**Product:** a battery-powered multirotor drone that sprays crops from a 10 litre tank.

**Who and why**
- Spraying contractors work small, wet or steep fields that tractors damage or can't reach. They own the fleet, fly it daily and pay for repairs.

**Targets**
- Payload: 10 litres, 10 kg.
- Take-off mass: under the 25 kg legal class limit.
- Flight: 9 minutes on one battery, leaving with a full tank; 3,550 W in hover at take-off mass.
- The full tank is sprayed out within that flight.
- If one rotor stops, the aircraft comes down under control.
- It follows planned rows at a steady height over the crop.
- Packed for a pickup: within 900 x 900 x 600 mm. One person opens and packs it without tools.
- Weather and spray: IP43. Expect dust, pesticide and daily rinsing.

**Must fit**
- Our customers' 12-cell packs: 44.4 V, 12 Ah, 4.0 kg, 151 x 195 x 70 mm.
- Standard flat-fan tips, 110 degrees, size 01, with a 15 mm flange.

**Repair**
- Tips and batteries change by hand at the field edge.
- Blades change there with ordinary hand tools.

**Volume and cost**
- 5,000 a year.
- Factory cost up to 3,500 US dollars with one battery.

**Making**
- We are a maker of light moulded and cast equipment. Assembly is by hand at benches.
- We have no composite lay-up shop and won't build one for this product.

## Design

## What 10 litres asks of the aircraft

The battery and the payload take 14 kg of the 25 kg. I aim for 13.8 kg with the battery, so 23.8 kg at take-off, or 233 N.

The pack holds 44.4 V x 12 Ah = 533 Wh. Nine minutes in hover then allows 3,550 W, or 80 A. That calls for a large rotor area.

The load cases are:

- hover, 233 / 8 = 29 N a rotor if there are eight
- peak thrust on one arm
- one rotor stopped with a full tank
- folded transport

## How many rotors, and how they fold

| Choice | Options at the brief's limits | Result |
|---|---|---|
| Rotors, same disc area | Four of 754 mm | Can't stay level after losing one |
| | Six of 615 mm | Losing one forces the opposite one to idle; four carry 1.5 times their hover thrust |
| | **Eight of 533 mm** | Seven share the load, 33 N on average |
| Arms | Eight radial arms from the body | About 636 mm long; laid beside the body they reach past 450 mm from the middle |
| | **Four fixed tubes, each with a fork and two short arms** | Packs to about 800 mm square |
| Battery | On the roof | Covers the shell that opens for service, and brings 80 A near the compass |
| | **On the tank, under the body** | Slides out forward |

The motor gives 1.3 N m at peak against 0.9 N m rated, a ratio of 1.44. That rules out six rotors with this motor.

Neighbouring rotors stand at least 572 mm apart, which leaves 39 mm between blade circles. Each rotor is rolled 3 degrees about its arm. In hover this adds 29 N x sin 3° x 0.70 m = 1.1 N m of yaw to the motor's own 0.9 N m.

## A fold that doesn't rattle

The arm turns on a 5 mm upright pin between two plates. If a latch left the pin in the load path, 0.1 mm of play in the arm's bore and again in the plates, over about 42 mm of height, would let the rotor move about 2 mm each way.

So the open arm lies in a half-open trough, 44 mm long. A threaded sleeve screws over both, and its cone draws the trough onto the tube. Unscrewed by hand, the sleeve slides back 40 mm and the arm is free.

Peak thrust is about 29 x 1.44 = 42 N.

- **Trough root:** 42 N x 0.397 m = 17 N m. A haunch and a 7 mm root radius lead this into the fork. Whether damp, warm nylon bears it flight after flight isn't shown: the root's stress must be worked out, and an arm tested for fatigue, before release.
- **Folding tube, 28 x 26 mm, at the sleeve's end:** 42 N x 0.342 m / 553 mm³ = 26 MPa.
- **Fixed tube, 35 x 32 mm, at the outer clamp:** 84 N x 0.577 m / 1,268 mm³ = 38 MPa.

These are low nominal stresses for carbon tube, which bears several hundred MPa. Still to be worked out are the drilled holes, the catches' load in folded transport, and the twist that the clamps must hold when one rotor of a fork stops: 42 N x 0.293 m = 12 N m.

## Motor, drive and air

Each rotor is driven directly by an outrunner of 130 rpm per volt. At 44.4 V it turns 5,770 rpm unloaded, against 4,900 rpm at peak. Its torque constant is 0.0735 N m/A, so 1.3 N m takes 18 A from a 25 A drive. No reducer is needed. Two 688 bearings carry the shaft.

The drive board sits under its motor. Vanes under the bell draw air through a filter in the belly, along the hollow arms and up through the coils. It leaves at the fins. One filter thus serves all eight motors; whether it passes enough air must be measured in hover with a full tank.

## From tank to tip

Four size 01 tips pass about 0.4 l/min each at 3 bar, so 10 litres last about 6.3 minutes. Two diaphragm pumps of 1.8 l/min cover that, one for the front pair of nozzles and one for the rear pair. The tank's floors fall to a sump, where a strainer stands in the outlet.

The tips sit in quarter-turn caps. Their stems hang under the four arms that point sideways.

## What the main pieces are made of

The cost aim and the missing lay-up shop settle the structure: stock carbon tube where it carries the rotors, joined by mouldings. One fork tool makes 20,000 forks a year.

The landing gear is aluminium tube. Carbon there would save only about 160 g, and by my aim the mass limit has 1.2 kg to spare.

| Pieces | Material | Process and what it asks |
|---|---|---|
| Fixed and folding tubes | Carbon fibre | Bought, cut and drilled |
| Forks, hinge ends, motor bases, nozzle stems and caps, pump bracket | PA6-GF30 | Injection moulded; draft, slides for bores, key holes drilled |
| Lock sleeves | PA6 | Moulded; unfilled, so that it strips off its threaded core hot |
| Blades | PA6-GF30 | Moulded between twisted halves |
| Motor feet, bells, hubs, tube clamps, leg sockets | Aluminium A380 | Die-cast; only working seats and holes machined |
| Motor shafts | Stainless steel 420 | Turned, hardened, ground |
| Hinge pins | Stainless steel 304 | Headed, thread rolled |
| Fork and splash plates | Aluminium 5052-H32 | Stamped |
| Radar bracket | Aluminium 5052-H32 | Laser-cut, bent |
| Centre plates | Phenolic laminate | Routed flat |
| Legs, skids | Aluminium 6061-T6 | Sawn, cross-drilled |
| Shells, radome | PC-ABS | Injection moulded |
| Tank | HDPE | Rotationally moulded; one hollow piece, necks opened afterwards |
| Tank caps, hose tees | PP | Injection moulded |
| Gaskets | FKM | Die-cut |

Rotational moulding leaves scatter in the tank's size. The battery seat therefore has slots for its screws, and the pump bracket has one round hole and one slot.

Motor windings and magnets, bearings, pumps, flow meter, radar scanner, antennas, compass, camera and battery are bought.

## Wires and hoses

Three wires run inside each arm, with slack for the fold. Each arm has one plug on the central power board. The nozzle hoses are tied under the tubes.

The battery lead is tied to a leg, so a pull on the plug doesn't reach its solder joints. The compass sits 88 mm to the right of the middle; the battery lead enters on the left.

## Building and mending it

1. Clamp the fixed tubes between the centre plates, with the power board inside.
2. Fit forks, then arms, drives and motors.
3. Fit the flight board and lower shell.
4. Add the landing gear with the tank between, its pumps already on it, then radar and nozzles.
5. Connect hoses, close the upper shell, and fit battery and blades.

Two screws free a hub cap and both blades. With its strap open and its plug pulled, the battery lifts over the seat's rim and slides out.

## Check against the brief

| Target | Verdict |
|---|---|
| 10 litres, 10 kg | To be tested: the tank's form comes close to 10 litres, so first mouldings must be filled and measured |
| Under 25 kg | Not shown yet: 23.8 kg rests on my aim, and stronger motors add to it. The finished aircraft must be weighed |
| 9 minutes, 3,550 W | To be tested: 533 Wh / 3,550 W = 9.0 minutes, with no reserve if the tank stays full. Spraying lightens the load. If it fails, the flight board must land the aircraft by itself while the charge still suffices for a full tank; that charge must be worked out before release |
| Tank sprayed in one flight | Met: about 6.3 minutes at 3 bar |
| One rotor stopped | Not met yet: 33 N on average against 42 N, but some rotors must work harder to keep it level, so the margin is thin: to hold the heading too, four carry 41 N, the opposite one 34 N and its neighbours 17 N each. Before release the motors need more peak thrust, which costs mass and current; drives, arms, battery plug, hover power and take-off mass must then be rechecked |
| Rows and height | To be tested: radar, satellite receivers and compass are aboard |
| 900 x 900 x 600 mm | Met: about 800 x 800 x 520 mm, blades laid back and antennas included |
| Opens without tools | Met: eight hand-turned sleeves |
| IP43, dust, pesticide, rinsing | To be tested. Pesticide solvents can crack PC-ABS, so shells and radome must be tried in them under load |
| Battery and tips | Met: the seat is 152 x 196 mm inside for the pack's 151 x 195 mm, and the nozzle cap 18 mm for the 15 mm flange |
| Field repairs | Met: tips and battery by hand, blades with a hex key and fresh thread locker |
| 3,500 dollars | Not costed, so pieces and bench hours must be priced before release; stock tubes, aluminium gear and repeated mouldings serve it |

Weak spots, with what some of them still ask:

- The arm wires are soldered at the drive board and threaded through the tubes, so a new arm is a bench job.
- The battery plug's contacts are rated 90 A. Hover takes 80 A, and peaks of 144 A must stay brief. The flight board must end a climb before the contacts overheat, but only the pack's voltage reaches it: a current sensor isn't in the model yet. How long they bear the peak must be measured before release.
- The plug is the only isolator. Whether the contractors want a switch too is still to be asked.
- The battery current still disturbs the compass by an estimated 8 µT in hover, which must be tested.

The model doesn't have the stronger motors yet: it still has those of 42 N peak thrust, with the drives, arms and battery plug chosen for them.

design.py (build123d, millimetres) builds the pieces and their assembly, and ends with product, the parts list, where each made piece names the folder of its shop programs. Its other words: bodies: what moves as one, the first standing still; joins: how the copies of a body hold; joints: a tree, each at 0 in the pose drawn; stops: copies that meet at the end of a range; order: each copy with the way it comes from, and how far; show: about six seconds of the product at work; carries: the load of its use; yearly: how many are made in a year; spec: the ratings, loads, sizes and flows of such a product; drives: what moves each axis; tools: tool points with their payload; balances: it walks, flies, swims or balances; harnesses: wires and cables with their ends, holds and runs, cut to length. Part 1 of 3:

FILE: design.py
"""Spraying octocopter, 10 litres. x right, y forward, z up; the skids stand on z = 0."""

import math
from collections import defaultdict
from functools import cache

from build123d import *


# Airframe. The body's frame has its origin where the four fixed tubes would meet.
ARM_Z = 416
FORK_XY = 286
FORK_R = FORK_XY * math.sqrt(2)
ARM_LENGTH = 415
ROTOR_ROLL = 3
DIAGONALS = (45, 135, 225, 315)
BLADE_HEADINGS = {1: 150, 2: 110, 3: 175, 4: 84, 5: 142, 6: 70, 7: 165, 8: 6}
FIXED_D, FIXED_WALL, FIXED_START = 35, 1.5, 62
ARM_D, ARM_WALL = 28, 1
FIT, THREAD_PLAY, BORE_DRAFT = 0.1, 0.15, 0.55
M3_CLEAR, M4_CLEAR, TAPPING_CLEAR, PILOT_D, SMALL_PILOT_D = 3.4, 4.5, 3.1, 2.3, 1.7
COVE_R = 1.2  # inside corners of mouldings, half a wall

# Shells: a spine between two raised cheeks, parted in the plane of the tubes
SHELL_WALL, SHELL_R, SHELL_DRAFT, LIP_H, LIP_W = 2.4, 4.5, 2, 2, 1.1
CHEEK_PLAN = [(36, -102), (54, -115), (68, -115), (121, -62), (121, 62), (68, 115), (54, 115), (36, 100)]
SPINE_PLAN = [(-48, -118), (48, -118), (48, 111), (-48, 111)]
CHEEK_ROOF = [(30, -20), (130, -20), (130, 29), (98, 35.5), (63, 37), (30, 18)]
SPINE_ROOF = [(-130, -20), (125, -20), (125, 27), (-62, 30), (-130, 19)]
FLOOR_Z, BOX_Z = -32, -64
CHEEK_KEEL = [(-125, 20), (-125, -50), (-92, -50), (-70, FLOOR_Z + 1), (125, FLOOR_Z + 1), (125, 20)]
SPINE_KEEL = [(-130, 20), (-130, BOX_Z), (-84, BOX_Z), (-81, FLOOR_Z), (125, FLOOR_Z), (125, 20)]
CORNER_R = (121 + 62) / math.sqrt(2)
COLLAR_D, COLLAR_FLANGE_D, COLLAR_SQUEEZE = 39, 44, 0.4
SHELL_SCREWS = [(109, 0), (-109, 0), (55, -99), (-55, -99)]
WELL_D, WELL_BOSS_D, WELL_FLOOR = 6.2, 9.4, 1.5
INTAKE_Y, INTAKE_W, INTAKE_L, FILTER_SCREW_X = 84, 54, 28, 36
FILTER_SHEET, FILTER_H = 6, 4.2  # the foam as cut, and as its rim is squeezed
CAMERA_Y, CAMERA_LENS_D, CAMERA_SCREW_X = 92, 14, 15
CAMERA_SCREWS = [(side * CAMERA_SCREW_X, CAMERA_Y) for side in (1, -1)]
LEAD_X, LEAD_PITCH, GROMMET_D = -89, 17, 11
BATTERY_LEAD_D, LEAD_TIE_Z = 14.4, 315  # both wires side by side, and their tie's place up the left rear leg

# Centre frame and boards
PLATE_T, PLATE_Z = 2.5, 20
PLATE_HALF = [(50, -84), (50, -104), (68.5, -104), (115, -57.5), (115, 57.5), (68.5, 104), (56, 104), (48, 99)]
CLAMP_RADII, CLAMP_W, CLAMP_L, CLAMP_BOLT, CLAMP_GAP = (72, 116), 49, 10, 21, 0.6
CLAMP_BOLTS = [tuple(Vector(r, side * CLAMP_BOLT).rotate(Axis.Z, a))[:2] for a in DIAGONALS for r in CLAMP_RADII for side in (1, -1)]
HATCH_R, PRESS_NUT_D = 78, 4.2
COMPASS, COMPASS_X, COMPASS_SCREW_Y, COMPASS_PEG_X = (20, 28, 7), 88, 10, 7  # under the right cheek, across the frame from the battery lead
COMPASS_SCREWS = [(COMPASS_X, side * COMPASS_SCREW_Y) for side in (1, -1)]
COMPASS_PEGS = [(COMPASS_X + side * COMPASS_PEG_X, 0) for side in (1, -1)]
BOARD_T, POWER_Z, BUFFER_H, BUFFER_STUD = 1.6, -15, 15, 12
FLIGHT_Z = POWER_Z + BOARD_T + BUFFER_H
POWER_PLAN = [(-9, -66), (9, -66), (9, -41), (38, -12), (66, -12), (66, 12), (38, 12), (9, 41), (9, 54), (-9, 54), (-9, 41), (-32, 18), (-99, 18), (-99, -18), (-32, -18), (-9, -41)]
BUFFERS = [(47, 0), (0, 47), (-47, 0), (0, -47)]
FLIGHT_W = 78
PUMP_BOARD_W, PUMP_BOARD_L, PUMP_BOARD_Y, PUMP_BOARD_Z, PUMP_BOARD_SCREW_X = 80, 24, -100, -55, 35
SOCKETS = {"radar": (-20, 4), "left pump": (-6.5, 2), "meter": (7.5, 5), "right pump": (22, 2)}
SOCKET_Y = -105
DRIVE_D, DRIVE_Z = 66, -9
DRIVE_SCREWS = [(0, 28), (0, -28)]
DRIVE_INLETS, DRIVE_PHASES, WIRE_HOLE_D = [(-15, y) for y in (4.6, 0, -4.6)], [(15.5, y) for y in (7, 0, -7)], 2.15
BULK_CANS, BULK_CAN_D, BULK_CAN_H = [(-24.5, side * 6.5) for side in (1, -1)], 10, 12.5  # each drive's electrolytic capacitors
LEAD_PADS, LEAD_HOLE_D = [(LEAD_X, side * LEAD_PITCH / 2) for side in (1, -1)], 5.2
ARM_SOCKET_R, ARM_SOCKET_SIDE = 21, 8.6
POWER_LINK = ["+5V", "GND", "VSENSE", *[f"M{n}" for n in range(1, 9)]]
PUMP_SUPPLY = ["VPUMP", "GND"]
PUMP_LINK = ["PUMP1", "PUMP2", "FLOW1", "FLOW2", "RADAR_RX", "RADAR_TX"]
CAMERA_LINK = ["+5V", "GND", "CAMERA_RX", "CAMERA_TX"]
COMPASS_LINK = ["+3V3", "SCL", "SDA", "GND"]
SOCKET_NETS = {"left pump": ["VPUMP", "RETURN1"], "radar": ["VPUMP", "GND", "RADAR_RX", "RADAR_TX"], "meter": ["+5V", "GND", "FLOW1", "FLOW2", None], "right pump": ["VPUMP", "RETURN2"]}

# Fork: x runs outward along the fixed tube
FORK_H, FORK_PLATE_T, FORK_PLATE_R = 21, 1.5, 6
SOCKET_FLOOR, SOCKET_MOUTH, SOCKET_R = -24, -68, 20.3
DOME_R, DOME_WALL = 16.5, 2.2
FORK_RIBS, FORK_RIB_T = (-18.5, -30, -47), 2.8
FORK_WEB, FORK_WEB_T = [(-15, 31.6), (-55, 21)], 2.4
FORK_BOLTS = [(-37, 0), (-58, 0)]
FORK_SCREWS = [(-18.5, 12), (-18.5, -12), (-47, 15.5), (-47, -15.5)]
FORK_DISC_D, FORK_EMBOSS_H = 17, 1
FORK_BEAD_AT, FORK_BEAD_L, FORK_BEAD_W, FORK_BEAD_ANGLE = (-28, 22), 18, 2.4, 22
ANTENNA_STUD = 6

# Arm: x runs from the fork's centre to the motor, and the arm folds toward +y
PIN_AT, PIN_D, KNUCKLE_D = (16, 28), 5, 11
FORK_PINS = [(p.X, side * p.Y) for p in [Vector(PIN_AT).rotate(Axis.Z, 45)] for side in (1, -1)]
FORK_PLATE_HALF = [(17, 7), (-4, 41), (-53, 20), (-66, 6)]
TROUGH_START, TROUGH_END, THROAT_D, THROAT_END, THROAT_NOSE = 18, 62, 23, 5, 18.7
HAUNCH_R, HAUNCH_Y, TROUGH_CHEEK, TROUGH_CHEEK_DRAFT, TROUGH_ROOT_R = 19.4, 10, 7, 0.8, 7  # the trough's root
LOCK_D, LOCK_PITCH, LOCK_END = 35, 4, 44
LOCK_THREAD = (LOCK_D, LOCK_PITCH, 0.7, 30.5, 3)  # root, pitch, depth, start, turns
SLEEVE_START, SLEEVE_END, SLEEVE_TRAVEL = 27, 73, 40
TUBE_START, SPIGOT_END, HINGE_LUG_H = 36, 68, 13
STOP_W, STOP_WALL, STOP_SCREW = 11, 2.4, 19.5
FOLD_ANGLE, CATCH_ANGLE = 105, 84.5  # the odd arms fold first; the even ones meet their catches, and click in 1.5 degrees further on, at 792 square
CATCH = [(13, 0), (13, -20.4), (34.5, -20.4), (34.5, -19), (28, -15.9), (26.5, -15.9), (26.2, -17.4), (16, -17.4), (16, 0)]

# Motor and its base: the origin is where the arm's axis meets the shaft's
BASE_R, BASE_BOTTOM, BASE_TOP, BASE_WALL = 38, -17, 11, 2.2
BASE_SEAT, BASE_MOUTH, BASE_SOCKET_R = -42, -86, 16.6
BEAD_R, BEAD_H, SPLASH_T = (31, 33.2), 2, 0.8
BASE_RIM = BASE_TOP - SPLASH_T
BASE_CLAMPS, BASE_CLAMP_Z, BASE_CLAMP_Y, RIVET_X = (-77, -58), -19.5, 8, -66
POST_R, POST_FLOOR = 27, 3
POSTS = [tuple(Vector(POST_R, 0).rotate(Axis.Z, a))[:2] for a in DIAGONALS]
STEM_SCREWS = [(0, 15), (0, -15)]
LENS_W, LENS_H, LENS_Z = 36, 11, 2
FOOT_R, FOOT_FLOOR, RING_R, RING_Z, FINS = 33.5, 13.2, 37.3, (18, 21), 30
RING_BORE_R = FOOT_R + 0.3  # between the fins, the die's halves shut on a cone of 3.5 degrees
FOOT_VENTS, FOOT_VENT_D = [(21, 0), (0, 21), (-21, 0), (0, -21)], 13
SHAFT_D, BEARING_D, BEARING_SEAT, BEARING_W, BEARING_Z = 8, 16, 15.99, 5, (12, 33)  # 688 bearings
BAFFLE = [(28.9, FOOT_FLOOR), (30.9, FOOT_FLOOR), (30.65, 22.6), (30.25, 23.6), (29.15, 23.6)]
STATOR_D, STATOR_BORE, STATOR_Z, LEAD_OUT_Z = 60, 21, (24, 34), 15
BELL_R, BELL_Z, MAGNET_D, MAGNET_Z = 34.5, (22, 46), 66, STATOR_Z
SHAFT_END, SHAFT_HEAD_D, SHAFT_HEAD_H, CLIP_D, CLIP_T = 9, 10, 2, 6, 0.7

# Propeller, 533 x 178
PROP_R, PROP_PITCH, PIVOT_X, PIVOT_D, HUB_SCREW_X = 266.5, 178, 25, 8, 12
HUB_T, HUB_W, HUB_BOSS_D, CAP_T, WASHER_T, ROOT_T, ROOT_R = 4.5, 19, 7, 4, 0.5, 4.4, 9
WASHER_BORE, WAVE_D, WAVE_H = 8.2, 14, 0.6  # the wave washer is 1.08 high when free, and presses with 25 N
HUB_GAP = WAVE_H + ROOT_T + 2 * WASHER_T
BLADE_SWING = 105
# radius, chord, thickness, share of the pitch angle, share of the chord ahead of the axis, rise
BLADE_ROWS = [(33, 18, 4.4, 0, 0.5, 0), (42, 19, 4.3, 0.05, 0.48, 0.1), (53, 27, 4.2, 0.28, 0.41, 0.6), (66, 42, 4.1, 0.6, 0.33, 1.4),
              (82, 52, 4, 0.9, 0.3, 2), (104, 51, 3.8, 1, 0.3, 2.4), (135, 45, 3.4, 1, 0.31, 3.4), (170, 37, 2.9, 1, 0.33, 5),
              (205, 29.5, 2.4, 1, 0.35, 7), (238, 22.5, 1.9, 1, 0.38, 9), (PROP_R, 16, 1.5, 1, 0.4, 11)]
BLADE_LAND = 0.8

# Landing gear: the origin lies on the skid's axis, z runs up the legs, x outward
SKID_X, SKID_D, SKID_L, FOOT_D, FOOT_BORE, FOOT_L = 215, 20, 544, 28, 19.5, 150
LEG_D, LEG_Y, LEG_LEAN, GEAR_WALL = 18, 50, 17, 1
LEG_TOP = (ARM_Z - PLATE_Z - PLATE_T - FOOT_D / 2) / math.cos(math.radians(LEG_LEAN))
LEG_TOP_X = SKID_X - LEG_TOP * math.sin(math.radians(LEG_LEAN))
LEG_START, LEG_END, LEG_BOLTS = 13, 392, (33, 373)
TEE_L, TEE_H, BOLT_PAD = 44, 48, 13
LEG_SOCKET_L, LEG_FLANGE_T = 33, 5
LEG_FLANGE = [(74, 42), (83, 23), (115, 25), (115, 57), (108, 63), (91, 63), (74, 51)]
LEG_WELL = [(70.3, 41), (80.8, 19.3), (125, 22), (125, 66.5), (103.4, 66.5), (101, 73), (92.5, 73), (88.5, 65.8), (70.3, 53)]
LEG_SCREWS = [(80, 46), (88, 29), (107, 31)]
LEG_NUTS = [(side * x, end * y) for side in (1, -1) for end in (1, -1) for x, y in LEG_SCREWS]
TANK_FACE, TANK_LUG_Y, TANK_LUG_Z, LEG_CLAMP_L, LEG_CLAMP_TOP = -12.5, 20, 238, 16, 0
RADAR_LUGS = (150, 170)

# Tank, in the product's frame
TANK_WALL, TANK_R, TANK_BLEND, TANK_TOP, TANK_WAIST = 3, 16, 4, 292, 178
TANK_PLAN = [(82, -200), (152, -92), (152, 96), (92, 208)]
TANK_SIDE = [(-215, 173), (-66, 146), (4, 149), (7, 206), (220, 213), (220, 272), (125, TANK_TOP), (-108, TANK_TOP), (-215, 251)]
SUMP_Y, SUMP_Z = (-108, -6), 88
SUMP_FRONT = [(-62, SUMP_Z), (62, SUMP_Z), (98, 175), (-98, 175)]
SPOUT_FRONT, SPOUT_W = [(100, 182), (158, 182), (238, 244), (243, 268), (168, 286), (100, 286)], 74
FILLER_AT, FILLER_TILT, FILLER_D, FILLER_H, FILLER_PITCH = (197, 0, 300), 14, 64, 14, 4
DRAIN_AT, DRAIN_TILT, DRAIN_D, DRAIN_H, DRAIN_PITCH = (262, 0, 232), 118, 22, 20, 3
OUTLET_AT, OUTLET_D, OUTLET_H, OUTLET_PITCH = (0, -66, 73), 40, 11, 3
FILLER_THREAD, DRAIN_THREAD, OUTLET_THREAD = (FILLER_D, FILLER_PITCH, 0.8, -10, 2), (DRAIN_D, DRAIN_PITCH, 0.5, -9.5, 2), (OUTLET_D, OUTLET_PITCH, 0.75, -7.5, 2)
GASKET_SHEET, GASKET_T, CAP_WALL = 2, 1.6, 2.5  # a gasket as cut, and as squeezed
INSERT_D, INSERT_L, INSERT_HOLE = 5, 6, 9
M4_SLOT_L = 7  # slots take up the scatter of the tank's shrinkage between its inserts
SEAT_Y, SEAT_RISE, SEAT_WALL, SEAT_RIM, SEAT_WELL_D = 18, 6.5, 2.2, 5, 14
SEAT_SCREWS = [(x, y) for x in (55, -55) for y in (75, -75)]
BATTERY = (151, 195, 70)
STRAP_W, STRAP_T = 25, 1.2

# Spray system
HOSE_D, BARB_D, BARB_L, BARB_BORE = 8, 6.4, 11, 3.6  # barbs for 8 x 6 hose
FERRULE_L, FERRULE_T = 6, 0.4
PUMP_X, PUMP_Y, SHELF_Z, SHELF_T = 35, -142, 122, 3
PUMP_BODY, PUMP_CAN_D, PUMP_CAN_H, PUMP_HEAD_T = (54, 50, 28), 42, 26, 18
PUMP_SCREWS = [(22, 18), (-22, 18)]
PUMP_PORT_Y, PUMP_PORT_Z = -34, -16
PUMP_HANDS = {-1: "Pump", 1: "Mirrored pump"}
BRACKET_SCREWS, BRACKET_BACK_T = [(34, 111), (-34, 111)], 3.6
TEE_BARB_Z, TEE_BARB_ROOT, TEE_SCREW_Y, TEE_BORES = 7, 11, 11, (3.8, 3.8, 3.5)
OUTLET_PORT_X, OUTLET_PORT_Z, ELBOW_STEM_D, ELBOW_BARB_ROOT = 7.5, 8.6, 8, 9
STEM_D, STEM_L, STEM_FLANGE_T, STEM_INLET_Z, STEM_THREAD_D, STEM_THREAD_L = 18, 112, 6.5, -24, 14, 11
STEM_BARB_ROOT, STEM_PITCH, STEM_TAPPED, STEM_DRILLED = 14, 1.5, 12, 17
NOZZLE_L, NOZZLE_D, TIP_FLANGE_D, TIP_FLANGE_T = 42, 18, 15, 2  # ISO 8169 tip flange
LUG_D, LUG_R, LUG_Y, LUG_Z, LUG_ANGLE, DETENT, CAP_RING = 3.2, 11.3, 7.2, 5, 45, 0.3, (6.8, 11.5)
NOZZLE_Z = -STEM_L - GASKET_T - NOZZLE_L

# Radar: the origin is the middle of its mounting face
RADAR_AT = (-92, LEG_Y + TANK_LUG_Y, 150)
RADAR_R, RADAR_BASE_H, RADAR_L, RADAR_WALL, RADAR_SCREW = 52, 18, 132, 2, 18
BRACKET_T, BRACKET_R, BRACKET_TOP, BRACKET_DROP, BRACKET_LEG, BRACKET_W = 4, 4, 194, 60, 58, 54
KEY_HOLE_D = 9
BRACKET_HOLES = ((-RADAR_SCREW, M3_CLEAR), (0, 10), (RADAR_SCREW, M3_CLEAR))

SUB = Mode.SUBTRACT
FRONT = Plane.XZ  # sketches in x and z
SIDE = Plane.YZ  # sketches in y and z; as an axis, along +x
ALONG_Y = Plane.ZX


def slope(degrees):
    return math.tan(math.radians(degrees))


def at(x=0, y=0, z=0):
    return Plane.XY.moved(Pos(x, y, z))


def aim(origin, way):
    return Plane(origin, z_dir=way)


def both_sides(half):
    """A polygon from its right half."""
    return half + [(-x, y) for x, y in reversed(half)]


def outline(points, r=0, inset=0):
    """A polygon, moved inward by inset, with corners of radius r."""
    turning = sum(a[0] * b[1] - b[0] * a[1] for a, b in zip(points, [*points[1:], points[0]]))
    with BuildSketch() as sketch:
        Polygon(*(points if turning > 0 else points[::-1]), align=None)
        if inset:
            offset(amount=-inset, kind=Kind.INTERSECTION)
        if r:
            fillet(sketch.vertices(), r)
    return sketch.sketch


def oblong(w, h, r=0, centre=(0, 0)):
    x, y = centre
    return outline([(x - w / 2, y - h / 2), (x + w / 2, y - h / 2), (x + w / 2, y + h / 2), (x - w / 2, y + h / 2)], r)


def pad(sketch, z0, z1, draft=0, on=Plane.XY, mode=Mode.ADD):
    """Extrudes a sketch from z0 to z1, narrowing by the draft."""
    return extrude(on.offset(z0) * sketch, amount=z1 - z0, taper=draft, mode=mode)


def turned(profile, on=Plane.XY, mode=Mode.ADD):
    """Revolves (radius, height) points about the plane's z; a third number rounds that corner."""
    with BuildSketch() as section:
        add(outline([point[:2] for point in profile]))
        for r, z, *rounding in profile:
            if rounding:
                fillet(section.vertices().sort_by_distance((r, z, 0))[0], rounding[0])
    return revolve(on.location * (Plane.XZ * section.sketch), Axis(on.origin, on.z_dir), mode=mode)


def peg(d, z0, z1, draft=0, on=Plane.XY, mode=Mode.ADD):
    """A round boss or hole of diameter d at z0, narrowing by the draft toward z1."""
    return turned([(0, z0), (d / 2, z0), (d / 2 - abs(z1 - z0) * slope(draft), z1), (0, z1)], on, mode)


def ring(outer, inner, z0, z1, on=Plane.XY, mode=Mode.ADD):
    return turned([(inner / 2, z0), (outer / 2, z0), (outer / 2, z1), (inner / 2, z1)], on, mode)


def level(edges, z):
    """The edges that lie at height z."""
    return edges.filter_by_position(Axis.Z, z - 0.01, z + 0.01)


def screw_slot(angle=0):
    with BuildSketch() as sketch:
        SlotOverall(M4_SLOT_L, M4_CLEAR, angle)
    return sketch.sketch


def hexagon(across):
    with BuildSketch() as sketch:
        RegularPolygon(across / 2, 6, major_radius=False)
    return sketch.sketch


def barb(root, on):
    """A hose barb whose shoulder lies at height root."""
    r = BARB_D / 2
    turned([(0, 0), (r + 1.4, 0), (r + 1.4, root), (r - 0.2, root), (r - 0.2, root + 6), (r + 0.3, root + 6), (r - 0.4, root + BARB_L), (0, root + BARB_L)], on)


def ridge(thread, female=False):
    """A moulded right-hand thread about z, with flanks of 45 degrees. The female one bears under the male one."""
    root, pitch, depth, z, turns = thread
    half, way = 0.11 * pitch, -1 if female else 1
    crest = root / 2 + (THREAD_PLAY if female else depth)
    if female:
        z -= 2 * half + depth - THREAD_PLAY + 0.03
    flank = [(crest, half), (crest - way * (depth + 0.2), half + depth + 0.2), (crest - way * (depth + 0.5), half + depth + 0.2)]
    section = outline([(r, z + dz) for r, dz in flank] + [(r, z - dz) for r, dz in reversed(flank)] + [(crest - 0.08, z)] * female)
    with BuildPart() as half_turn:
        with BuildLine():
            Helix(pitch, pitch / 2, crest, center=(0, 0, z))
        sweep(FRONT * section, is_frenet=True)
    return [Pos(0, 0, k * pitch / 2) * Rot(0, 0, 70 + 180 * k) * half_turn.part for k in range(2 * turns)]


def nut_radius(thread, z=0):
    """The bore of a thread's cap or sleeve, which widens toward its mouth."""
    root, pitch, depth, start, turns = thread
    return root / 2 + depth + FIT + (start + turns * pitch - z) * slope(1.1)


# ---------------------------------------------------------------- body


@cache
def shell_block(which, way, inset):
    """The spine or the right cheek, above (way 1) or below (way -1) the parting, made smaller by inset."""
    plan = CHEEK_PLAN if which == "cheek" else SPINE_PLAN
    view, profile = {("cheek", 1): (FRONT, CHEEK_ROOF), ("spine", 1): (SIDE, SPINE_ROOF), ("cheek", -1): (SIDE, CHEEK_KEEL), ("spine", -1): (SIDE, SPINE_KEEL)}[which, way]
    with BuildPart() as block:
        pad(outline(plan, inset=inset), 0, 70 * way, SHELL_DRAFT)
        pad(outline(profile, inset=inset), -150, 150, on=view, mode=Mode.INTERSECT)
        fillet([edge for edge in block.edges() if abs(edge.center().Z) > 0.01], SHELL_R - inset)
    return block.part


@cache
def shell_form(way, inset=0):
    with BuildPart() as form:
        add(shell_block("cheek", way, inset))
        mirror(about=Plane.YZ)
        add(shell_block("spine", way, inset))
    return form.part


def shell_rim(inset):
    """The shells' outline at the parting."""
    return -shell_form(1, inset).faces().sort_by(Axis.Z)[0]


def shell_ports():
    """Half holes for the four tube collars and the camera's lens."""
    with BuildPart() as ports:
        for angle in DIAGONALS:
            peg(COLLAR_D, CORNER_R - 5, CORNER_R + 2, on=SIDE.rotated((0, 0, angle)))
        peg(CAMERA_LENS_D + 0.4, 100, 120, on=ALONG_Y)
    return ports.part


def make_upper_shell():
    seat = PLATE_Z + PLATE_T
    with BuildPart() as bosses:
        for x, y in SHELL_SCREWS:
            peg(WELL_BOSS_D, seat, 40, -1, at(x, y))
    with BuildPart() as openings:
        add(shell_ports())
        for x, y in SHELL_SCREWS:
            peg(WELL_D, seat + WELL_FLOOR, 40, -1, at(x, y))
            peg(M3_CLEAR, seat, seat + WELL_FLOOR, on=at(x, y))
    with BuildPart() as shell:
        add(shell_form(1))
        add(shell_form(1, SHELL_WALL) - bosses.part, mode=SUB)
        pad(shell_rim(SHELL_WALL - LIP_W - FIT), 0, LIP_H + 0.2, mode=SUB)
        add(openings.part, mode=SUB)
    return shell.part


def four_corners(points):
    return [[(side * x, end * y) for x, y in points] for side in (1, -1) for end in (1, -1)]


def leg_ports():
    with BuildPart() as ports:
        for flange in four_corners(LEG_FLANGE):
            pad(outline(flange, 4, -2), FLOOR_Z - 1, -PLATE_Z - PLATE_T, 3)
    return ports.part


def footed(sketch, top, floor):
    """A boss that widens downward from its top, and runs into the floor with a radius."""
    with BuildPart() as boss:
        pad(oblong(300, 300), floor, floor - SHELL_WALL)
        pad(sketch, top, floor - 1, -1)
        fillet(boss.edges(Select.NEW), COVE_R)
        split(bisect_by=at(z=floor))
        extrude(boss.faces().sort_by(Axis.Z)[0], SHELL_WALL + 1)
    return boss.part


def make_lower_shell():
    """A well round each leg rises to the plate, so that the cooling air comes through the filter"""
    seat = -PLATE_Z - PLATE_T
    with BuildPart() as bosses:
        for well in four_corners(LEG_WELL):
            add(footed(outline(well, 3), seat - 0.2, FLOOR_Z + SHELL_WALL + 0.95))
        for x, y in CLAMP_BOLTS:
            peg(8, seat, FLOOR_Z, 1, at(x, y), SUB)
        for x, y in SHELL_SCREWS:
            peg(WELL_BOSS_D, seat, -52, -1, at(x, y))
        for side in (1, -1):
            peg(5.6, PUMP_BOARD_Z, BOX_Z, -1, at(side * PUMP_BOARD_SCREW_X, PUMP_BOARD_Y))
            peg(6, seat - 0.5, FLOOR_Z, -1, at(side * FILTER_SCREW_X, INTAKE_Y))
    with BuildPart() as openings:
        add(shell_ports())
        for x, y in SHELL_SCREWS:
            peg(WELL_D, seat - WELL_FLOOR, -52, -1, at(x, y))
            peg(M3_CLEAR, seat, seat - WELL_FLOOR, on=at(x, y))
        pad(oblong(INTAKE_W - 6, INTAKE_L - 6, 3, (0, INTAKE_Y)), FLOOR_Z - 1, FLOOR_Z + 5, 1)
        for x, pins in SOCKETS.values():
            pad(oblong(2 * pins + 3.6, 6.3, 0.6, (x, SOCKET_Y)), BOX_Z - 1, BOX_Z + 4, 1)
        add(leg_ports())
        for side in (1, -1):
            peg(GROMMET_D, FLOOR_Z - 1, FLOOR_Z + 5, on=at(LEAD_X, side * LEAD_PITCH / 2))
            peg(SMALL_PILOT_D, PUMP_BOARD_Z, PUMP_BOARD_Z - 6, on=at(side * PUMP_BOARD_SCREW_X, PUMP_BOARD_Y))
            peg(PILOT_D, FLOOR_Z, seat, on=at(side * FILTER_SCREW_X, INTAKE_Y))
    with BuildPart() as shell:
        add(shell_form(-1))
        add(shell_form(-1, SHELL_WALL) - bosses.part, mode=SUB)
        pad(shell_rim(SHELL_WALL - LIP_W) - shell_rim(SHELL_WALL), 0, LIP_H)
        add(openings.part, mode=SUB)
    return shell.part


def make_tube_collar():
    """Seals a fixed tube where it leaves the shells; z runs outward."""
    bore, neck, flange = (FIXED_D - COLLAR_SQUEEZE) / 2, (COLLAR_D + COLLAR_SQUEEZE) / 2, COLLAR_FLANGE_D / 2
    with BuildPart() as collar:
        turned([(bore, -6), (flange - 1, -6), (flange - 1, -3.4), (neck, -3.4), (neck, 0), (flange, 0), (flange, 4, 2), (bore, 4)])
    return collar.part


def make_filter_cover():
    with BuildPart() as cover:
        pad(oblong(INTAKE_W + 4, INTAKE_L + 4, 5), 0, -FILTER_H - 2, 1.5)
        pad(oblong(2 * FILTER_SCREW_X + 10, 10, 4.5), 0, -2.5, 1.5)
        pad(oblong(INTAKE_W, INTAKE_L, 3), 0, -FILTER_H, 1.5, mode=SUB)
        for k in range(-4, 5):
            pad(oblong(3.4, INTAKE_L - 6, 1.5, (5.5 * k, 0)), -FILTER_H, -FILTER_H - 2, 1.5, mode=SUB)
        for side in (1, -1):
            peg(M3_CLEAR, 0, -3, on=at(side * FILTER_SCREW_X), mode=SUB)
    return cover.part


def make_air_filter():
    with BuildPart() as foam:
        pad(oblong(INTAKE_W - 0.5, INTAKE_L - 0.5, 3), 0, FILTER_SHEET)
    return foam.part


def plate_holes(lower):
    """Centres by diameter."""
    if lower:
        return {M3_CLEAR: CLAMP_BOLTS + SHELL_SCREWS + CAMERA_SCREWS, PRESS_NUT_D: LEG_NUTS + BUFFERS}
    return {M3_CLEAR: CLAMP_BOLTS + SHELL_SCREWS + COMPASS_SCREWS + COMPASS_PEGS}


def plate_windows(lower):
    """The lower plate passes air and the battery leads; the upper one has a hatch over the boards."""
    if lower:
        return [oblong(40, 20, 5, (0, 67)), oblong(14, LEAD_PITCH + 14, 5, (LEAD_X, 0)), oblong(32, 30, 5, (80, 0)), oblong(56, 56, 8)]
    return [outline([(HATCH_R, 0), (0, HATCH_R), (-HATCH_R, 0), (0, -HATCH_R)], 18)]


def plate_outline():
    return outline(both_sides(PLATE_HALF), 4)


def centre_plate(lower):
    with BuildPart() as plate:
        pad(plate_outline(), 0, PLATE_T)
        for window in plate_windows(lower):
            pad(window, 0, PLATE_T, mode=SUB)
        for d, centres in plate_holes(lower).items():
            with Locations(*centres):
                Hole(d / 2)
    return plate.part


def make_lower_plate():
    return centre_plate(True)


def make_upper_plate():
    return centre_plate(False)


def make_tube_clamp(drilled=True):
    """Half a clamp; z runs along the tube."""
    with BuildPart() as clamp:
        pad(oblong(CLAMP_L, CLAMP_W, 1.5), PLATE_Z, CLAMP_GAP / 2, 1, ALONG_Y)
        peg(FIXED_D, -CLAMP_L, CLAMP_L, mode=SUB)
        for side in (1, -1) * drilled:
            peg(M3_CLEAR, 0, PLATE_Z, on=aim((side * CLAMP_BOLT, 0, 0), (0, 1, 0)), mode=SUB)
    return clamp.part


def bare_board(shape, holes):
    """holes: centres by diameter."""
    with BuildPart() as board:
        pad(shape, 0, BOARD_T)
        for d, centres in holes.items():
            with Locations(*centres):
                Hole(d / 2)
    return board.part


def make_power_board():
    return bare_board(outline(POWER_PLAN, 3), {3.2: BUFFERS, LEAD_HOLE_D: LEAD_PADS})


def make_flight_board():
    """It lies at 45 degrees, with an edge toward each tube."""
    return bare_board(oblong(FLIGHT_W, FLIGHT_W, 5), {3.2: [Vector(p).rotate(Axis.Z, 45) for p in BUFFERS]})


def make_pump_board():
    return bare_board(oblong(PUMP_BOARD_W, PUMP_BOARD_L, 2), {2.4: [(side * PUMP_BOARD_SCREW_X, 0) for side in (1, -1)]})


def make_drive_board():
    with BuildSketch() as shape:
        Circle(DRIVE_D / 2)
        with PolarLocations(POST_R + 5, 4, 45):
            SlotOverall(22, 12, mode=SUB)
    return bare_board(shape.sketch, {2.4: DRIVE_SCREWS, WIRE_HOLE_D: DRIVE_INLETS + DRIVE_PHASES})


# ---------------------------------------------------------------- forks and arms

BRANCHES = (Rot(0, 0, 45), Rot(0, 0, -45) * Rot(180, 0, 0))


def make_fixed_tube():
    """In the fork's frame."""
    with BuildPart() as tube:
        ring(FIXED_D, FIXED_D - 2 * FIXED_WALL, FIXED_START - FORK_R, SOCKET_FLOOR, SIDE)
        with Locations(*FORK_BOLTS):
            Hole(2.1)
    return tube.part


def socket_bore():
    """Profile of the room for the fixed tube, and of the throat behind it."""
    r, throat = (FIXED_D + FIT) / 2, DOME_R - DOME_WALL
    mouth = r + (SOCKET_FLOOR - SOCKET_MOUTH) * slope(BORE_DRAFT)
    return [(0, THROAT_NOSE), (5, THROAT_NOSE, 4), (throat - 0.6, 7, 12), (throat + 0.6, SOCKET_FLOOR + 4), (r - 1.5, SOCKET_FLOOR), (r, SOCKET_FLOOR),
            (mouth, SOCKET_MOUTH + 0.6), (mouth + 0.5, SOCKET_MOUTH), (0, SOCKET_MOUTH)]


def trough_bore():
    """Profile of the room for a folding tube."""
    r = (ARM_D + FIT) / 2
    return [(0, TROUGH_START), (r, TROUGH_START), (r + (TROUGH_END - TROUGH_START) * slope(BORE_DRAFT), TROUGH_END), (0, TROUGH_END)]


def fork_trunk():
    """Dome and socket with a web and three ribs, which are rounded at their roots and then trimmed to the web's edge."""
    (_, wide), (tail, narrow) = FORK_WEB
    edge = [(DOME_R + 1, wide), *FORK_WEB, (SOCKET_MOUTH - 1, narrow)]
    with BuildPart() as trunk:
        turned([(0, DOME_R), (DOME_R - 0.6, DOME_R, DOME_R - 1), (DOME_R + 1.2, SOCKET_FLOOR + 8), (SOCKET_R, SOCKET_FLOOR + 2), (SOCKET_R, SOCKET_MOUTH), (0, SOCKET_MOUTH)], SIDE)
        split(bisect_by=Plane.XY)
        for x in FORK_RIBS:
            pad(oblong(FORK_RIB_T, 2 * wide + 8, 0, (x, 0)), 0, FORK_H + 4, 1)
            fillet([root for root in trunk.edges(Select.NEW) if root.center().Z > FORK_WEB_T], COVE_R + 0.1)
        pad(oblong(FORK_RIBS[0] - tail, 2 * wide + 4, 0, ((FORK_RIBS[0] + tail) / 2, 0)), 0, FORK_WEB_T / 2)
        fillet(level(trunk.edges(Select.NEW), FORK_WEB_T / 2), COVE_R)
        pad(outline(edge + [(x, -y) for x, y in reversed(edge)]), 0, FORK_H, 1, mode=Mode.INTERSECT)
        mirror(about=Plane.XY)
    return trunk.part


def trough_side():
    """The room beside a trough's open side. Above and below the tube's way, cheeks widen toward the neck and run into it with a radius."""
    far, high, corner = 150, HAUNCH_R + 1, (TROUGH_START, TROUGH_CHEEK)
    gap = [(x, ARM_D / 2 + FIT + (x - TROUGH_START) * slope(TROUGH_CHEEK_DRAFT)) for x in (TROUGH_START, TROUGH_END)]
    with BuildSketch() as beside:
        add(outline([corner, (TROUGH_END + 1, 0), (far, 0), (far, far + high - TROUGH_START), (TROUGH_START, high)]))
        fillet(beside.vertices().sort_by_distance((*corner, 0))[0], TROUGH_ROOT_R)
    with BuildPart() as room:
        pad(beside.sketch, -high, high)
        pad(outline(gap + [(x, -z) for x, z in reversed(gap)]), 0, -HAUNCH_R, on=FRONT)
    return room.part


def make_fork(drilled=True):
    neck = [(0, 0), (13.5, 0), (13.7, TROUGH_START - 3, COVE_R), (16.2, TROUGH_START - 2), (17.3, TROUGH_START - 0.7), (17.3, TROUGH_START), (0, TROUGH_START)]
    haunch = [(0, 4), (13.2, 4), (14.8, TROUGH_START - 4), (HAUNCH_R, TROUGH_START + 1.5, 5), (HAUNCH_R, TROUGH_START + 5)]  # the neck is thicker where the trough bears on it
    with BuildPart() as branch:
        turned([*haunch, (LOCK_D / 2, SLEEVE_START), (LOCK_D / 2, LOCK_END), (17.3, LOCK_END + 1), (16.9, TROUGH_END - 1.2), (16.2, TROUGH_END), (0, TROUGH_END)], SIDE)
        for way in (1, -1):
            pad(oblong(40, 20, 0, (TROUGH_START, HAUNCH_Y + 10)), 0, way * FORK_H, -1.5, mode=SUB)
        add([Rot(0, 90, 0) * turn for turn in ridge(LOCK_THREAD)])
        add(trough_side(), mode=SUB)
    with BuildPart() as bosses:
        for x, y in FORK_SCREWS:
            peg(6.6, 0, FORK_H, 1, at(x, y))
        for x, y in FORK_BOLTS:
            peg(10, 0, FORK_H, 1, at(x, y))
        peg(23, 0, FORK_H, 1)
        peg(18.6, FORK_H, 1, 1, mode=SUB)
        mirror(about=Plane.XY)
    with BuildPart() as fork:
        add(fork_trunk())
        for place in BRANCHES:
            turned(neck, Plane(place * SIDE.location))
        add(bosses.part)
        hubs = [(-12, 0, side * DOME_R) for side in (1, -1)]
        fillet([fork.edges().sort_by(lambda edge: (edge @ 0.5 - point).length)[0] for point in hubs], COVE_R)
        add([place * branch.part for place in BRANCHES])
        turned(socket_bore(), SIDE, SUB)
        for place in BRANCHES:
            turned(trough_bore(), Plane(place * SIDE.location), SUB)
            if drilled:
                peg(THROAT_D, THROAT_END, TROUGH_START, on=Plane(place * SIDE.location), mode=SUB)  # for wires and cooling air
        for way in (1, -1):
            peg(7, way * FORK_H, 0, 1, mode=SUB)  # way for an antenna's lead
            for x, y in FORK_BOLTS:
                peg(4.2, way * FORK_H, 0, on=at(x, y), mode=SUB)
            for x, y in FORK_SCREWS:
                peg(PILOT_D, way * FORK_H, way * (FORK_H - 8.6), on=at(x, y), mode=SUB)
    return fork.part


def fork_plate_corners():
    return FORK_PLATE_HALF + [(x, -y) for x, y in reversed(FORK_PLATE_HALF)]


def fork_plate_holes(antenna):
    holes = [(PIN_D + FIT, p) for p in FORK_PINS] + [(4.2, p) for p in FORK_BOLTS] + [(3.2, p) for p in FORK_SCREWS]
    return holes + [(ANTENNA_STUD + 0.2, (0, 0))] * antenna


def fork_cheek(antenna):
    t, h = FORK_PLATE_T, FORK_EMBOSS_H
    bead = oblong(FORK_BEAD_L + 2 * h, FORK_BEAD_W + 2 * h, 1 + h)
    with BuildPart() as plate:
        pad(outline(fork_plate_corners(), FORK_PLATE_R), 0, t)
        for z, mode in ((t, Mode.ADD), (0, SUB)):
            peg(FORK_DISC_D + 2 * h, z, z + h, 45, mode=mode)
            for side in (1, -1):
                pad(bead, z, z + h, 45, at(FORK_BEAD_AT[0], side * FORK_BEAD_AT[1]).rotated((0, 0, side * FORK_BEAD_ANGLE)), mode)
        for d, point in fork_plate_holes(antenna):
            with Locations(point):
                Hole(d / 2)
    return plate.part


def make_fork_plate():
    return fork_cheek(False)


def make_antenna_plate():
    return fork_cheek(True)


def hinge_bore():
    return [(0, TROUGH_START), (10.9, TROUGH_START), (10.4, SPIGOT_END), (0, SPIGOT_END)]


def make_hinge_end():
    """A land opposite the trough keeps the sleeve centred on the half thread"""
    spigot, land, cheek = ARM_D / 2 - ARM_WALL - FIT / 2, (LOCK_D - FIT) / 2, SLEEVE_START - 1.2
    with BuildPart() as end:
        pad(outline([(TROUGH_START + 0.4, 4), (cheek, 4), (cheek, 20), (20.4, PIN_AT[1] + 2), PIN_AT, (TROUGH_START + 0.4, 20)]), 0, HINGE_LUG_H, 1)
        pad(outline([(cheek - 1, 12), (TUBE_START - 0.5, 12), (TUBE_START - 0.5, land - 1), (TUBE_START - 2, land), (cheek - 1, land)]), 0, 1.6, 1)
        peg(KNUCKLE_D, 0, FORK_H - 0.15, 1, at(*PIN_AT))
        pad(oblong(2.4, 10, 1, ((TROUGH_START + 0.4 + cheek) / 2, 15.5)), HINGE_LUG_H, 1.4, 1, mode=SUB)
        mirror(about=Plane.XY)
        turned([(0, TROUGH_START), (ARM_D / 2, TROUGH_START), (ARM_D / 2, TUBE_START), (spigot, TUBE_START), (spigot, SPIGOT_END - 1), (spigot - 0.6, SPIGOT_END), (0, SPIGOT_END)], SIDE)
        turned(hinge_bore(), SIDE, SUB)
        with Locations(PIN_AT):
            Hole((PIN_D + FIT) / 2)
    return end.part


PIN_GRIP, PIN_THREAD_L, PIN_HEAD_D, PIN_HEAD_H = 2 * (FORK_H + FORK_PLATE_T), 7, 9, 2.8


def hinge_pin_profile(thread_d=4):
    """A shoulder bolt with a socket head and an M4 end."""
    shoulder, tip = 0.8 - PIN_GRIP, -PIN_GRIP - PIN_THREAD_L
    return [(0, tip), (thread_d / 2, tip), (thread_d / 2, shoulder), (PIN_D / 2, shoulder), (PIN_D / 2, 0), (PIN_HEAD_D / 2, 0), (PIN_HEAD_D / 2, 1.4), (3, PIN_HEAD_H), (0, PIN_HEAD_H)]


def make_hinge_pin():
    with BuildPart() as pin:
        turned(hinge_pin_profile())
        pad(hexagon(3), PIN_HEAD_H - 2, PIN_HEAD_H, mode=SUB)
    return pin.part


def make_arm_tube():
    """In the motor's frame."""
    with BuildPart() as tube:
        ring(ARM_D, ARM_D - 2 * ARM_WALL, TUBE_START - ARM_LENGTH, BASE_SEAT, SIDE)
        peg(3.3, 0, ARM_D, on=at(RIVET_X), mode=SUB)
    return tube.part


def make_lock_sleeve():
    """z runs along the arm. Its cone draws the trough onto the tube, and its tail holds the tube."""
    tail = ARM_D / 2 + 0.1
    with BuildPart() as sleeve:
        turned([(nut_radius(LOCK_THREAD, SLEEVE_START), SLEEVE_START), (21.2, SLEEVE_START), (20.8, LOCK_END + 2), (19.8, TROUGH_END + 2, 2), (17.6, TROUGH_END + 5), (17.3, SLEEVE_END, 1), (tail + 0.15, SLEEVE_END),
                (tail, TROUGH_END + 1), (15.65, TROUGH_END + 1), (17.15, TROUGH_END - 1.6), (17.55, LOCK_END + 3), (nut_radius(LOCK_THREAD, LOCK_END), LOCK_END)])
        add(ridge(LOCK_THREAD, female=True))
        with BuildPart(mode=Mode.PRIVATE) as grip:
            loft([at(0, 0, SLEEVE_START) * oblong(3, 6, 0.8, (21, 0)), at(0, 0, TROUGH_END - 2) * oblong(2.6, 4.4, 0.8, (20.1, 0))])
        with PolarLocations(0, 8):
            add(grip.part)
    return sleeve.part


def arm_collar(hook, drilled):
    """A slit ring that stops the sleeve; z runs along the arm, and -y is down. The catch springs over the bead of the other folded arm's base."""
    with BuildSketch() as section:
        Circle(ARM_D / 2 + STOP_WALL)
        add(oblong(10.1, 10, 1, (0, 0.5 - STOP_SCREW)))
    with BuildPart() as collar:
        pad(section.sketch, 0, STOP_W, 1)
        pad(oblong(5, 5.2, 0, (-6, -STOP_SCREW)), 0, STOP_W - 2, 1)
        if hook:
            pad(outline([(-x, y) for x, y in CATCH]), 0, STOP_W, 1)
        peg(ARM_D - 0.8, 0, STOP_W, -BORE_DRAFT, mode=SUB)
        pad(oblong(1.8, 14, 0, (0, -STOP_SCREW)), STOP_W, 0, 0.6, mode=SUB)
        if drilled:
            peg(ARM_D, 0, STOP_W, mode=SUB)
            across = aim((0, -STOP_SCREW, STOP_W / 2), (1, 0, 0))
            peg(TAPPING_CLEAR, 0, 6, on=across, mode=SUB)
            peg(PILOT_D, -9, 0, on=across, mode=SUB)
    return collar.part


def make_stop_collar(drilled=True):
    return arm_collar(False, drilled)


def make_catch_collar(drilled=True):
    return arm_collar(True, drilled)


def lens_window(gap=0):
    return oblong(LENS_W + gap, LENS_H + gap, 4, (0, LENS_Z))


def base_room():
    inner, floor = BASE_R - BASE_WALL, BASE_BOTTOM + BASE_WALL
    return [(0, floor), (inner - 0.7, floor, 2), (inner - 0.2, BASE_RIM), (0, BASE_RIM)]


def base_bore():
    """The tube's seat as cored; it is then drilled straight."""
    r = ARM_D / 2
    return [(0, -30), (8.6, -30), (9, -BASE_R), (r - 2, BASE_SEAT), (r - 0.7, BASE_SEAT), (r - 0.2, BASE_MOUTH + 0.8), (r + 0.6, BASE_MOUTH), (0, BASE_MOUTH)]


def make_motor_base(drilled=True):
    with BuildPart() as base:
        turned([(0, BASE_BOTTOM), (BASE_R - 0.4, BASE_BOTTOM, 4), (BASE_R, 0), (BASE_R - 0.2, BASE_RIM), (0, BASE_RIM)])
        turned([(BEAD_R[0], BASE_BOTTOM), (BEAD_R[1], BASE_BOTTOM), (BEAD_R[1] - 0.6, BASE_BOTTOM - BEAD_H, 0.6), (BEAD_R[0] + 0.2, BASE_BOTTOM - BEAD_H)])
        turned([(0, -32), (13, -32), (BASE_SOCKET_R, BASE_SEAT - 2), (BASE_SOCKET_R, BASE_MOUTH), (0, BASE_MOUTH)], SIDE)
        for x in BASE_CLAMPS:
            pad(oblong(6.2, 2 * BASE_CLAMP_Y + 0.2, 1, (x, 0)), -12, BASE_CLAMP_Z - 4, 1)
        peg(2 * BASE_R, BASE_RIM, 20, -2, mode=SUB)
        turned(base_room(), mode=SUB)
        for x, y in POSTS:
            peg(9.4, BASE_RIM, BASE_BOTTOM + 1, -1, at(x, y))
            peg(6, BASE_TOP - POST_FLOOR, BASE_BOTTOM, -1, at(x, y), SUB)
            peg(M3_CLEAR, BASE_TOP, 0, on=at(x, y), mode=SUB)
        for x, y in DRIVE_SCREWS:
            peg(4.8, DRIVE_Z, BASE_BOTTOM + 1, -1, at(x, y))
            peg(SMALL_PILOT_D, DRIVE_Z, DRIVE_Z - 6, on=at(x, y), mode=SUB)
        for x, y in STEM_SCREWS:
            peg(6.2, DRIVE_Z, BASE_BOTTOM + 1, -1, at(x, y))
            peg(PILOT_D, BASE_BOTTOM, BASE_BOTTOM + 7, on=at(x, y), mode=SUB)
        turned(base_bore(), SIDE, SUB)
        pad(oblong(42, 1.8, 0, (BASE_MOUTH + 18, 0)), BASE_CLAMP_Z - 5, -12, 1, mode=SUB)
        pad(lens_window(FIT), BASE_R + 2, 28, 2, SIDE, SUB)
        if drilled:
            peg(ARM_D, BASE_MOUTH, BASE_SEAT, on=SIDE, mode=SUB)
            peg(3.3, 0, 20, on=at(RIVET_X), mode=SUB)
            for x in BASE_CLAMPS:
                across = aim((x, 0, BASE_CLAMP_Z), (0, 1, 0))
                peg(TAPPING_CLEAR, 0, BASE_CLAMP_Y + 1, on=across, mode=SUB)
                peg(PILOT_D, -BASE_CLAMP_Y - 1, 0, on=across, mode=SUB)
    return base.part


SPLASH_D = 2 * BASE_R - 1
SPLASH_HOLES = {M3_CLEAR: POSTS, FOOT_VENT_D: FOOT_VENTS, BEARING_D + 1: [(0, 0)]}


def make_splash_plate():
    """Shuts the drive board's room against what falls through the motor's fins"""
    with BuildPart() as plate:
        peg(SPLASH_D, 0, SPLASH_T)
        for d, centres in SPLASH_HOLES.items():
            with Locations(*centres):
                Hole(d / 2)
    return plate.part


def make_lamp_lens():
    with BuildPart() as lens:
        pad(lens_window(), BASE_R + 2, 28, 2, SIDE)
        ring(2 * BASE_R + 2.6, 2 * BASE_R - 3.6, -10, 10, mode=Mode.INTERSECT)
    return lens.part


# ---------------------------------------------------------------- motor and propeller

TUBE_TOP = BEARING_Z[1] + BEARING_W

def make_motor_foot():
    """The red ring, with the bearing tube. The cooling air rises inside the baffle through the coils, and returns past the magnets to the fins."""
    seat, lower_top = BEARING_SEAT / 2, BEARING_Z[0] + BEARING_W
    with BuildPart() as foot:
        turned([(RING_BORE_R, RING_Z[0]), (RING_R, RING_Z[0]), (RING_R - 0.04, RING_Z[1], 0.6), (FOOT_R + 0.4, RING_Z[1])])
        with BuildPart(mode=Mode.PRIVATE) as fin:
            loft([at(0, 0, BASE_TOP) * oblong(4, 1.3, 0, (RING_R - 2.4, 0)), at(0, 0, RING_Z[0]) * oblong(4.2, 1.9, 0, (RING_R - 2.2, 0))])
        with PolarLocations(0, FINS):
            add(fin.part)
        turned([(0, FOOT_FLOOR), (FOOT_R, FOOT_FLOOR), (RING_BORE_R, RING_Z[0]), (0, RING_Z[0])], mode=SUB)
        turned([(seat + 0.4, BASE_TOP), (FOOT_R, BASE_TOP), (FOOT_R, FOOT_FLOOR), (12.2, FOOT_FLOOR, 1), (11.8, STATOR_Z[0]), (STATOR_BORE / 2, STATOR_Z[0]),
                (STATOR_BORE / 2, TUBE_TOP - 0.4), (STATOR_BORE / 2 - 0.4, TUBE_TOP), (seat + 0.4, TUBE_TOP), (seat, TUBE_TOP - 0.4), (seat, BEARING_Z[1]),
                (seat - 1, BEARING_Z[1]), (seat - 1, lower_top), (seat, lower_top), (seat, BASE_TOP + 0.4)])
        turned(BAFFLE)
        for x, y in FOOT_VENTS:
            peg(FOOT_VENT_D, FOOT_FLOOR, BASE_TOP, 4, at(x, y), SUB)
        for x, y in POSTS:
            turned([(0, FOOT_FLOOR), (4.6, FOOT_FLOOR), (3.7, FOOT_FLOOR + 0.9), (3.4, 18), (0, 18)], at(x, y))
            peg(3, BASE_TOP, 18, on=at(x, y), mode=SUB)
    return foot.part


def make_motor_bell():
    low, top = BELL_Z
    under = top - 2
    with BuildPart() as bell:
        turned([(MAGNET_D / 2, low), (BELL_R, low), (BELL_R, low + 2.8), (BELL_R - 0.3, 39), (BELL_R - 1, 39.7), (BELL_R - 1.1, 43), (BELL_R - 4, top, 2), (SHAFT_D / 2, top), (SHAFT_D / 2, TUBE_TOP),
                (5.3, TUBE_TOP), (6.6, TUBE_TOP + 1), (6.9, under, 1), (BELL_R - 4.8, under, 1), (BELL_R - 2.8, 42, 1), (MAGNET_D / 2 - 0.9, MAGNET_Z[1]), (MAGNET_D / 2, MAGNET_Z[1])])
        with BuildPart(mode=Mode.PRIVATE) as vane:  # centrifugal fan
            pad(oblong(23, 2, 0, (17.5, 0)), under + 0.5, under - 4, 4)
        with PolarLocations(0, 6):
            add(vane.part)
        for side in (1, -1):
            peg(7.6, under + 0.5, TUBE_TOP + 1, 4, at(side * HUB_SCREW_X))
            peg(3, TUBE_TOP, top, on=at(side * HUB_SCREW_X), mode=SUB)
    return bell.part


SHAFT_PRESS = 0.03


def make_motor_shaft():
    r, top, groove = SHAFT_D / 2, BELL_Z[1], BEARING_Z[0] - CLIP_T - 0.05
    with BuildPart() as shaft:
        turned([(0, SHAFT_END), (r - 0.5, SHAFT_END), (r, SHAFT_END + 0.5), (r, groove), (CLIP_D / 2, groove), (CLIP_D / 2, BEARING_Z[0]), (r, BEARING_Z[0]), (r, TUBE_TOP + 0.5),
                (r + SHAFT_PRESS / 2, TUBE_TOP + 0.5), (r + SHAFT_PRESS / 2, top), (SHAFT_HEAD_D / 2, top), (SHAFT_HEAD_D / 2, top + SHAFT_HEAD_H), (0, top + SHAFT_HEAD_H)])
    return shaft.part


def make_stator():
    """24 wound teeth and the sleeve where the leads leave"""
    low, high = STATOR_Z
    with BuildPart() as stator:
        ring(34, STATOR_BORE + 0.04, low, high)
        ring(STATOR_D, STATOR_D - 3, low, high)
        with BuildPart(mode=Mode.PRIVATE) as coil:
            pad(outline([(16.5, -1.7), (28.6, -3.2), (28.6, 3.2), (16.5, 1.7)]), low - 3, high + 3)
        with PolarLocations(0, 24):
            add(coil.part)
        peg(7.5, low, LEAD_OUT_Z, on=at(*FOOT_VENTS[1]))
    return stator.part


def make_magnet_ring():
    """28 magnets in a steel yoke"""
    with BuildPart() as magnets:
        ring(MAGNET_D - 0.06, STATOR_D + 0.7, *MAGNET_Z)
        with PolarLocations(STATOR_D / 2, 28):
            Box(3.6, 1, 100, mode=SUB)
    return magnets.part


def bone(waist):
    """Outline of the hub and its cap."""
    end, r = PIVOT_X + HUB_W / 2, HUB_W / 2
    with BuildSketch() as shape:
        SlotOverall(2 * end, HUB_W)
        for side in (1, -1):
            add(outline([(-10, side * (r + 1)), (-5, side * waist / 2), (5, side * waist / 2), (10, side * (r + 1))]), mode=SUB)
    return shape.sketch


def make_blade_hub():
    top = HUB_T + HUB_GAP
    with BuildPart() as hub:
        pad(bone(16), 0, HUB_T, 3)
        for side in (1, -1):
            peg(PIVOT_D, HUB_T, top + 1.5, 1, at(side * PIVOT_X))
            peg(HUB_BOSS_D, HUB_T, top, 1, at(side * HUB_SCREW_X))
            peg(3.2, 0, top, on=at(side * HUB_SCREW_X), mode=SUB)
        peg(SHAFT_HEAD_D + FIT, 0, HUB_T, mode=SUB)
    return hub.part


CAP_SEAT = 2.4


def make_hub_cap():
    with BuildPart() as cap:
        pad(bone(12), 0, 2.4, 4)
        pad(oblong(2 * PIVOT_X + 12, 10.6, 5), 2.4, CAP_T, 30)
        for side in (1, -1):
            peg(PIVOT_D + 0.1, 0, 1.8, 4, at(side * PIVOT_X), SUB)
            peg(6.1, CAP_SEAT, CAP_T, -5, at(side * HUB_SCREW_X), SUB)
            peg(3.2, CAP_SEAT, 0, -4, at(side * HUB_SCREW_X), SUB)
    return cap.part


def blade_section(radius, chord, thickness, share, ahead, rise):
    """A cambered aerofoil whose leading edge looks toward +y; at the root it is a rounded bar."""
    angle = share * math.degrees(math.atan(PROP_PITCH / (2 * math.pi * radius)))
    foil = min(1, 1.6 * share)
    upper, lower = [], []
    for k in range(11):
        s = (1 - math.cos(math.pi * k / 10)) / 2
        full = foil * 2.6 * math.sqrt(s) * (1 - s) + (1 - foil) * math.sqrt(1 - (2 * s - 1) ** 2)
        half, camber = (BLADE_LAND + (thickness - 0.1 - BLADE_LAND) * full) / 2, foil * 0.14 * chord * s * (1 - s)
        for points, z in ((upper, camber + half), (lower, camber - half)):
            points.append(Vector(0, (ahead - s) * (chord - 0.4), z).rotate(Axis.X, angle) + Vector(radius - PIVOT_X, 0, rise))
    steps = list(range(11))
    return Wire([Edge.make_spline(upper, parameters=steps), Edge.make_line(upper[-1], lower[-1]), Edge.make_spline(lower[::-1], parameters=steps), Edge.make_line(lower[0], upper[0])])


@cache
def make_ccw_blade():
    """The origin is the middle of the pivot."""
    neck = BLADE_ROWS[0][0] - PIVOT_X
    with BuildSketch() as root:
        Circle(ROOT_R)
        Rectangle(neck, 2 * ROOT_R, align=(Align.MIN, Align.CENTER))
    with BuildPart() as blade:
        extrude(root.sketch, ROOT_T / 2, both=True)
        add(Solid.make_loft([blade_section(*row) for row in BLADE_ROWS]))
        Hole((PIVOT_D + FIT) / 2)
    return blade.part


def make_cw_blade():
    with BuildPart() as blade:
        mirror(make_ccw_blade(), about=Plane.XZ)
    return blade.part


# ---------------------------------------------------------------- landing gear

FLANGE = Plane(Rot(0, LEG_LEAN, 0))  # the lower plate's underside, seen from the top of a leg


def make_leg():
    with BuildPart() as leg:
        ring(LEG_D, LEG_D - 2 * GEAR_WALL, LEG_START, LEG_END)
        for z in LEG_BOLTS:
            peg(3.2, -LEG_D, LEG_D, on=aim((0, 0, z), (1, 0, 0)), mode=SUB)
    return leg.part


def make_skid():
    with BuildPart() as skid:
        ring(SKID_D, SKID_D - 2 * GEAR_WALL, -SKID_L / 2, SKID_L / 2, ALONG_Y)
        for side in (1, -1):
            peg(3.2, -SKID_D, SKID_D, on=aim((0, side * LEG_Y, 0), (1, 0, 0)), mode=SUB)
    return skid.part


def make_skid_foot():
    """The skid's end lies at z = 0."""
    r, bore = FOOT_D / 2, FOOT_BORE / 2
    with BuildPart() as foot:
        turned([(0, 4), (r, 4, 5), (r, -50), (r - 1.2, -54), (r - 1.2, 4 - FOOT_L, 1.5), (bore, 4 - FOOT_L), (bore, 0), (0, 0)])
    return foot.part


def make_skid_tee():
    with BuildPart() as tee:
        pad(outline([(-19, 8), (19, 8), (9, 36), (-9, 36)]), 0, 1.3, 2, SIDE)
        for z in (0, LEG_BOLTS[0]):
            peg(9, 0, BOLT_PAD, 1.5, aim((0, 0, z), (1, 0, 0)))
        mirror(about=Plane.YZ)
        peg(SKID_D + 5.4, -TEE_L / 2, TEE_L / 2, on=ALONG_Y)
        peg(LEG_D + 5.6, 0, TEE_H)
        peg(LEG_D + FIT, LEG_START, TEE_H, -BORE_DRAFT, mode=SUB)
        peg(LEG_D - 2, LEG_START, 0, 1, mode=SUB)
        for side in (1, -1):
            peg(SKID_D + FIT, 0, side * TEE_L / 2, -BORE_DRAFT, ALONG_Y, SUB)
        for z in (0, LEG_BOLTS[0]):
            peg(3.2, -BOLT_PAD, BOLT_PAD, on=aim((0, 0, z), (1, 0, 0)), mode=SUB)
    return tee.part


def on_flange(points):
    return [(x - LEG_TOP_X, y - LEG_Y) for x, y in points]
